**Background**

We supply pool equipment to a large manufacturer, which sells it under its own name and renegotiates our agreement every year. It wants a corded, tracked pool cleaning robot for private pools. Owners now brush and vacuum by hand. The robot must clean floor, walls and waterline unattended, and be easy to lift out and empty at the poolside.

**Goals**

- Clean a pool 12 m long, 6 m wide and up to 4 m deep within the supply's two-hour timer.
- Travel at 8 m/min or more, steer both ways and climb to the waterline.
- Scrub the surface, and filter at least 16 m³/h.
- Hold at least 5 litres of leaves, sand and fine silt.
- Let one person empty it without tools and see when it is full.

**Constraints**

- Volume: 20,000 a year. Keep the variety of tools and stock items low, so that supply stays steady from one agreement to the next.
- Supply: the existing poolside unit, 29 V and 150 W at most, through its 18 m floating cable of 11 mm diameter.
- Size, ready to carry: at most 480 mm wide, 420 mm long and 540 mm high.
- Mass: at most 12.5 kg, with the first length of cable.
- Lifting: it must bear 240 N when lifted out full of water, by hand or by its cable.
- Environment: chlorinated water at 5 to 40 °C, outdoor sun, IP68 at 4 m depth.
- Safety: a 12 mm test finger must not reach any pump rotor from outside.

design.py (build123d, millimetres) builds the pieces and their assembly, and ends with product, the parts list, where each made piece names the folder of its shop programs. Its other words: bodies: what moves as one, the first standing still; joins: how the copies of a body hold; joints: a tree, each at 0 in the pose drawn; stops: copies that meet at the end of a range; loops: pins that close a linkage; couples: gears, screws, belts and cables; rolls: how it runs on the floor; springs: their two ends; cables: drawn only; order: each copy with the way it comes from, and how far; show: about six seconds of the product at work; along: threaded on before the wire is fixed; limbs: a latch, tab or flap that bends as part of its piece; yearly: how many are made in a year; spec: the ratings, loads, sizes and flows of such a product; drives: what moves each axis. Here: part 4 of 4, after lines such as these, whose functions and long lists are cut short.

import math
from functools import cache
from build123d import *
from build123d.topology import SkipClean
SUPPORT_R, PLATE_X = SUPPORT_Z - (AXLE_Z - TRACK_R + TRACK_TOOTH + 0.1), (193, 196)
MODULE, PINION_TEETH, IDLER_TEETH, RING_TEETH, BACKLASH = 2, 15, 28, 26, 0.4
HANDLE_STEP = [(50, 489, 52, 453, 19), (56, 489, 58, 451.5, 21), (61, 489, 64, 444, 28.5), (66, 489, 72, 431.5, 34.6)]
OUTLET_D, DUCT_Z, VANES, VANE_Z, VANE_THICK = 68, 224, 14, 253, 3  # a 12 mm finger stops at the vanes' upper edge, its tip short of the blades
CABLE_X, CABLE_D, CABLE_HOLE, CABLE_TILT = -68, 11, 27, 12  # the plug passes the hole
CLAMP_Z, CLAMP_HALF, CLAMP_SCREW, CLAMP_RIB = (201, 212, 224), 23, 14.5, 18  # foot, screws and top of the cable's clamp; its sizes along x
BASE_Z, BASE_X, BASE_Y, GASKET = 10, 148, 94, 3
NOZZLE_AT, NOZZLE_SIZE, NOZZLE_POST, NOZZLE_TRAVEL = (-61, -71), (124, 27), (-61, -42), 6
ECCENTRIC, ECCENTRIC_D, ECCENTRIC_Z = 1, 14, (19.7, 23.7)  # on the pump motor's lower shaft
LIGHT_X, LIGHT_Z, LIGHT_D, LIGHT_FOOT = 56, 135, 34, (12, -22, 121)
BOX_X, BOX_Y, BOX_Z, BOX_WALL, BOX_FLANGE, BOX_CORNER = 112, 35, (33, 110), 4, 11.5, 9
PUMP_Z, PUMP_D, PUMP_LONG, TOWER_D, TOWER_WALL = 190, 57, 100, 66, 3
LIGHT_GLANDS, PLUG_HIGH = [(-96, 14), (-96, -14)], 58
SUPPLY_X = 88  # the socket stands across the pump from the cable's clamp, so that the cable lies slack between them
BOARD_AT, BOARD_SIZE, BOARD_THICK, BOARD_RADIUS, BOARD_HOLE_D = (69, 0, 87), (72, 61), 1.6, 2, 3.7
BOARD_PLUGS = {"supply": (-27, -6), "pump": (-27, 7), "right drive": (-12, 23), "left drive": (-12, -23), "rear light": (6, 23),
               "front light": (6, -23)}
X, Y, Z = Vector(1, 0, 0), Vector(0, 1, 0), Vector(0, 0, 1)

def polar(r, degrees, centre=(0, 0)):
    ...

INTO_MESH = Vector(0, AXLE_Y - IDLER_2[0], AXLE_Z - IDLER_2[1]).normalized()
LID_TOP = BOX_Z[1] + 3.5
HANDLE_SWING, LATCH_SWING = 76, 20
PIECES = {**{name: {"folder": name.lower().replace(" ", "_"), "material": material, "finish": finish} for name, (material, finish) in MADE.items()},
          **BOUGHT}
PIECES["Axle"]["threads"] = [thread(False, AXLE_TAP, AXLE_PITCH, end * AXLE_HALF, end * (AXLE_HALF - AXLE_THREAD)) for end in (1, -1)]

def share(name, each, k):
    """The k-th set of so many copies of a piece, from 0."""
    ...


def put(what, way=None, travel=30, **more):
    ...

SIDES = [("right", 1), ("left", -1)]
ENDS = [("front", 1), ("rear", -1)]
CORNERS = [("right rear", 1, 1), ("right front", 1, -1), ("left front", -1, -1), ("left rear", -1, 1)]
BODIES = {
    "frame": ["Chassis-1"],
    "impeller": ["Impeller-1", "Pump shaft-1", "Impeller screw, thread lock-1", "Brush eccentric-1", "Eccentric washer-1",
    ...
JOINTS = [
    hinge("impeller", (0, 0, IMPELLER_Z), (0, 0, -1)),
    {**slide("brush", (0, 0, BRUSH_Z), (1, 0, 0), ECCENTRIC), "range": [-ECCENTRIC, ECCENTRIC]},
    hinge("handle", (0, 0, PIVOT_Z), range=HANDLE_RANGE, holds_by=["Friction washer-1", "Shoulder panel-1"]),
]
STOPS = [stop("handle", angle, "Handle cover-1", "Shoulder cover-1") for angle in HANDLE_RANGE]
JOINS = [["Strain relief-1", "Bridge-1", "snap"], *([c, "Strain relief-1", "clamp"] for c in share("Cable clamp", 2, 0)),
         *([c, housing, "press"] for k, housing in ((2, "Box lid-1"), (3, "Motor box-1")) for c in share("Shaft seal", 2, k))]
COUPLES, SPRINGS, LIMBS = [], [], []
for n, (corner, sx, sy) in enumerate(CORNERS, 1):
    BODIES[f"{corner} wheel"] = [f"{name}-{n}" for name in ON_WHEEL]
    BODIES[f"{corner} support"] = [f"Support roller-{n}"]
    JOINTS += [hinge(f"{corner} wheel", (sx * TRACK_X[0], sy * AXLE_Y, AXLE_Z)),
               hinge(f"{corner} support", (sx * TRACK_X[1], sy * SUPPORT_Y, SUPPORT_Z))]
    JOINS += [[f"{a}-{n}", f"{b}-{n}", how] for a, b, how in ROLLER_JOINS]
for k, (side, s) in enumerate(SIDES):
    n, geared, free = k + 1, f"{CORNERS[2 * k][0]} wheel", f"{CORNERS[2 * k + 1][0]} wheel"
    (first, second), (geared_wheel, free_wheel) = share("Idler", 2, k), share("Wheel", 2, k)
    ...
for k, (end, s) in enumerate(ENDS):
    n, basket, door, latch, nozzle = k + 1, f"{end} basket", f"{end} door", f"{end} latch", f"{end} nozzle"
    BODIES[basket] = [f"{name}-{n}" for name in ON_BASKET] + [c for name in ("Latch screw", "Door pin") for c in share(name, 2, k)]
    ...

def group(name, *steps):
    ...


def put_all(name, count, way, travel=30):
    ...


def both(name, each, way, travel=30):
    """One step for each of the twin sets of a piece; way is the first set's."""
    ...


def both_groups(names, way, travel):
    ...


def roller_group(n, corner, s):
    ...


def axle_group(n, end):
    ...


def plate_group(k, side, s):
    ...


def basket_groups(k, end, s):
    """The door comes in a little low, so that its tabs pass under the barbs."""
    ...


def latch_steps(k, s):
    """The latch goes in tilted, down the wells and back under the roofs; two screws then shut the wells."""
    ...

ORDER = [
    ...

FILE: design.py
    group("brush", put("Brush carrier-1"), put("Bristle strip-1", -Z), put_all("Brush washer", 4, -Z), put_all("Brush screw", 4, -Z)),
    *(roller_group(n, corner, s) for n, (corner, s, _) in enumerate(CORNERS, 1)),
    axle_group(1, "rear"), axle_group(2, "front"),
    *(plate_group(k, *side) for k, side in enumerate(SIDES)),
    group("handle", put("Handle-1"), *both("Handle float", 1, X, 110), *both("Handle cover", 1, X, 110), *both("Handle screw", 2, X, 100),
          *both("Leg screw", 1, -X, 40)),
    group("bridge", put("Bridge-1"), put("Outlet cover-1", Z), put_all("Outlet screw", 4, -Z)),
    group("top", put("Shoulder panel-1"), put("@handle", -X), put("@bridge", -Z, 120), put("Shoulder panel-2", -X),
          *(step for name in ("Friction washer", "Pivot cap", "Pivot screw", "Body float", "Shoulder cover") for step in both(name, 1, X, 45)),
          *both("Shoulder screw", 2, -X)),
    *(step for k, end in enumerate(ENDS) for step in basket_groups(k, *end)),
    # drive
    put("Chassis-1"), put("@motor unit", Z, 150), put_all("Foot screw", 4, -Z),
    *(step for name in ("Pinion", "Pinion washer", "Pinion screw, thread lock") for step in both(name, 1, X)), *both("Idler sleeve", 4, X),
    *(put(f"Idler-{n}", X * s) for n, s in ((1, 1), (2, 1), (3, -1), (4, -1))), *both("Drain flap", 1, X), *both("Drain washer", 2, X),
    *both("Drain screw", 2, X),
    # underside
    put("@brush", -Z, 70), *(put_all(name, 2, -Z) for name in ("Nozzle", "Nozzle washer", "Nozzle screw", "Nozzle gasket")),
    put("Base plate-1", -Z), put_all("Base screw", 6, -Z),
    # running gear: the axles slide into the forks of the side plates; the endless tracks are not wound but rolled over the flanges
    *both_groups(["right plate", "left plate"], X, 45), *both("Plate screw", 4, X, 45), *both_groups(["rear rollers", "front rollers"], INTO_MESH, 60),
    *both("Axle screw, thread lock", 2, X), *(put(c, in_place="wound") for c in share("Track", 2, 0)),
    # covers; the plug comes down through the bridge and is led round the pump, and its cable is clamped, through the baskets' openings
    put_all("Trim float", 2, Z, 45), put("@top", Z, 130), *both("Panel screw", 2, -X),
    put("Supply plug-1", path=[[0, 0, 40], [0, 75, 0], [CABLE_X - SUPPLY_X, 0, 0], [0, -75, 0], [0, 0, 120]]), put("Strain relief-1", Z, 60),
    *(put(c, path=[[0, 0, -4], [0, -s * 130, 0]]) for c, s in zip(share("Cable clamp", 2, 0), (1, -1))), *both("Clamp screw", 1, -Y),
    *both("Side cover", 1, X, 75), *both("Cover screw", 2, -X), *both("Pod screw", 2, X),
    *both("Fascia", 1, -Y, 60), *both("Fascia screw", 3, Y), *both("Corner cap A", 1, X), *both("Corner cap B", 1, X),
    # baskets
    *both_groups(["front basket", "rear basket"], Z, 250), put_all("Latch spring", 2, Z, 70), *latch_steps(0, 1), *latch_steps(1, -1),
]


# ---------------------------------------------------------------- cables
def lead(d, colour, *points):
    return {"d": d, "finish": f"{colour} rubber", "through": [["frame", list(point), list(way)] for point, way in points]}


def plug(name):
    """The top of a plug on the control board, entered from above."""
    x, y = BOARD_PLUGS[name]
    return (BOARD_AT[0] + x, y, BOARD_AT[2] + BOARD_THICK + 9), -Z


UNDER_PUMP = PUMP_Z - PUMP_LONG - 3.5


def pair(d, colours, *points):
    """Two cores side by side, through points with their ways; each point also gives the way in which the cores lie apart."""
    return [lead(d, colour, *((Vector(p) + apart * side * (d / 2 + 0.2), way) for p, way, apart in points)) for colour, side in zip(colours, (-1, 1))]


# One rail: 29 V, 5.2 A (150 W) from the poolside supply, whose button, timer and overcurrent trip cut it and so stop every drive. It comes
# through the floating cable and its sealed plug to J1, the back-up fuse F1 and the reverse-polarity switch Q3. The motors are chopped down to 24 V.
# Pump motor, 3.3 A, 79 W: switch Q1, shunt R1, two wires from J2. It is started on a ramp, and before the tracks.
# Drive motors, 1.4 A, 33.6 W each: bridges U5 and U6, which limit at 1.57 A; six-core leads from J3 and J4, which also carry the Hall encoders. No brakes.
# Lights, 1 W each: switch Q2, two-core leads from J5 and J6.
# 5 V (U1) for the gate driver and the encoders, and from it 3.3 V (U2) for the controller and the gyroscope: 1 W.
# All at their ratings take 149 W, and the cable about 7 W more. The controller works out the draw from the three motor currents and their duty,
# and eases the pump to hold it at 5 A, also while a track is at its limit.
CABLES = [
    # the floating cable is 18 m long; it is cut off above its strain relief
    # below its clamp it winds round the pump, so that no pull reaches the plug when the bridge gives
    lead(CABLE_D, "#9a9a96", ((CABLE_X - 2, 0, 326), (0.15, 0, -1)), ((CABLE_X, 0, 306), -Z), ((CABLE_X, 0, CLAMP_Z[0]), -Z),
         ((CABLE_X + 15, 13, 164), (1, 0.85, -0.9)), ((-22, 35.5, 159), (1, 0.65, 0.4)), ((42, 35.5, 213.5), (1, -0.65, 0.4)),
         ((SUPPLY_X - 15, 13, 208.5), (1, -0.85, -0.9)), ((SUPPLY_X, 0, LID_TOP + PLUG_HIGH), -Z), ((SUPPLY_X, 0, LID_TOP + PLUG_HIGH - 14), -Z)),
    # the leads that hang on the box's lid have loops, so that they are plugged in with the lid 60 above the box
    *pair(2.2, ("black", "red"), ((SUPPLY_X, 0, BOX_Z[1] - 10), -Z, Y), ((SUPPLY_X + 7, 0, 93), X, Y), ((SUPPLY_X + 16, 9, 93), Y, -X),
          ((SUPPLY_X + 7, 18, 93), -X, -Y), ((SUPPLY_X - 2, 9, 93), -Y, X), ((SUPPLY_X - 11, 0, 93), -X, -Y), ((49, -6, 104.5), -X, -Y),
          (*plug("supply"), -Y)),
    *pair(2, ("red", "black"), ((27, 7, 104), X, Y), ((42, 10, 107.5), X, Y), ((62, 10, 107.5), X, Y), ((69, 3, 107.5), -Y, X), ((62, -4, 107.5), -X, -Y),
          ((48, 4, 105.5), (-1, 0.5, -0.3), Vector(-0.4, -0.9)), (*plug("pump"), -Y)),
    lead(4, "grey", ((19, 12.8, 74.8), (0.2, 0.4, 1)), ((29.5, 17, 90), (0.3, 0, 1)), ((47, 20, 107), (1, 0.3, 0)), plug("right drive")),
    lead(4, "grey", ((-19, -12.8, 74.8), (0.8, -0.5, 0.3)), ((8, -21, 79), X), ((29.5, -17, 90), (0.3, 0, 1)), ((47, -20, 107), (1, -0.3, 0)),
         plug("left drive")),
    lead(4, "black", ((LIGHT_X - 6, -37.5, LIGHT_Z), (-1, 0, 0.3)), ((0, -42, 152), (-1, 0, 0.2)), ((-76, -24, 160), (-1, 0.4, 0)),
         ((*LIGHT_GLANDS[1], 138), -Z), ((*LIGHT_GLANDS[1], BOX_Z[1] - 10), -Z)),
    lead(4, "black", ((-LIGHT_X - 6, 37.5, LIGHT_Z), (-1, 0, 0.6)), ((-73, 36, 153), (-0.4, -0.2, 1)), ((-86, 25, 168), (-0.7, -0.7, 0)),
         ((*LIGHT_GLANDS[0], 152), -Z), ((*LIGHT_GLANDS[0], BOX_Z[1] - 10), -Z)),
    *(core for name, (x, y) in zip(("rear light", "front light"), LIGHT_GLANDS)
      for core in pair(1.3, ("red", "black"), ((x, y, BOX_Z[1] - 10), -Z, Y), ((x + 14, 1.1 * y, 93), X, Y), ((-30, 1.2 * y, UNDER_PUMP), X, Y),
                       ((20, 0.9 * y, UNDER_PUMP), X, Y), ((30, 0.9 * y, 97), Z, Y), ((40, y, 107.5), X, Y), ((66, 1.2 * y, 107.5), (1, y / 40, 0), Y),
                       (*plug(name), X))),
]


def travel(distance):
    """A run along the floor; the tracks turn the support rollers."""
    return {"roll": distance, **{f"{corner} support": round(math.degrees(distance / SUPPORT_R)) for corner, _, _ in CORNERS}}


GEARING = RING_TEETH / PINION_TEETH
product = {
    "name": "Corded tracked underwater pool cleaning robot",
    "yearly": 20000,
    "pieces": PIECES,
    "bodies": BODIES,
    "joins": JOINS,
    "joints": JOINTS,
    "stops": STOPS,
    "couples": COUPLES,
    "loops": [{"between": ["brush", "impeller"], "type": "slot", "along": [0, 1, 0], "at": [0, ECCENTRIC, sum(ECCENTRIC_Z) / 2], "axis": [0, 0, 1]}],
    "limbs": LIMBS,
    "springs": SPRINGS,
    "rolls": {"along": [0, -1, 0], "wheels": [[f"{corner} wheel", f"Foam sleeve-{k + 1}"] for k, (corner, _, _) in enumerate(CORNERS)]},
    # at the wheels, after three meshes; the peak is what the board's current limit lets through
    "drives": [*({"joint": f"{CORNERS[2 * k][0]} wheel", "by": [f"Drive motor-{k + 1}", f"Drive shaft-{k + 1}"],
                  "rated": 4, "peak": 4.4, "speed": round(70 * 6 / GEARING)} for k in (0, 1)),
               {"joint": "impeller", "by": ["Pump motor-1", "Pump shaft-1"], "rated": 0.22, "peak": 0.35, "speed": 2800 * 6}],
    "cables": CABLES,
    "order": ORDER,
    "show": [
        {"light": True, "move": {**travel(250), "impeller": 1440, "handle": -30}, "seconds": 1.8, "steady": True},
        {"move": {**travel(0), "impeller": 2880, "handle": 0}, "seconds": 1.8, "steady": True},
        {"move": {"front latch": LATCH_SWING}, "seconds": 0.4},
        {"move": {"front basket": 200}, "seconds": 1},
        {"move": {"front basket": 0}, "seconds": 0.8},
        {"move": {"front latch": 0}, "seconds": 0.3},
    ],
    "spec": {
        "grams": 11000,
        "size": [430, 391, None], "volts": 29, "watts": 150, "ip": 68, "depth_m": 4, "use": "outdoor, wet", "celsius": [5, 40],
        "flows": [{"of": "water", "bar": 0.03, "in": [s * NOZZLE_AT[0], s * NOZZLE_AT[1], BASE_Z + 2], "out": [*polar(26, 180 / VANES), VANE_Z + 8]} for _, s in ENDS],
        "loads": [{"on": "Handle-1", "newtons": 240, "way": [0, 0, 1], "at": [0, 0, HANDLE_STEP[0][3]]},  # lifted out, full of water
                  {"on": "Cable clamp-1", "newtons": 240, "way": [0, 0, 1], "at": [CABLE_X, 0, CLAMP_Z[1]]}],  # and so by its cable
    },
}
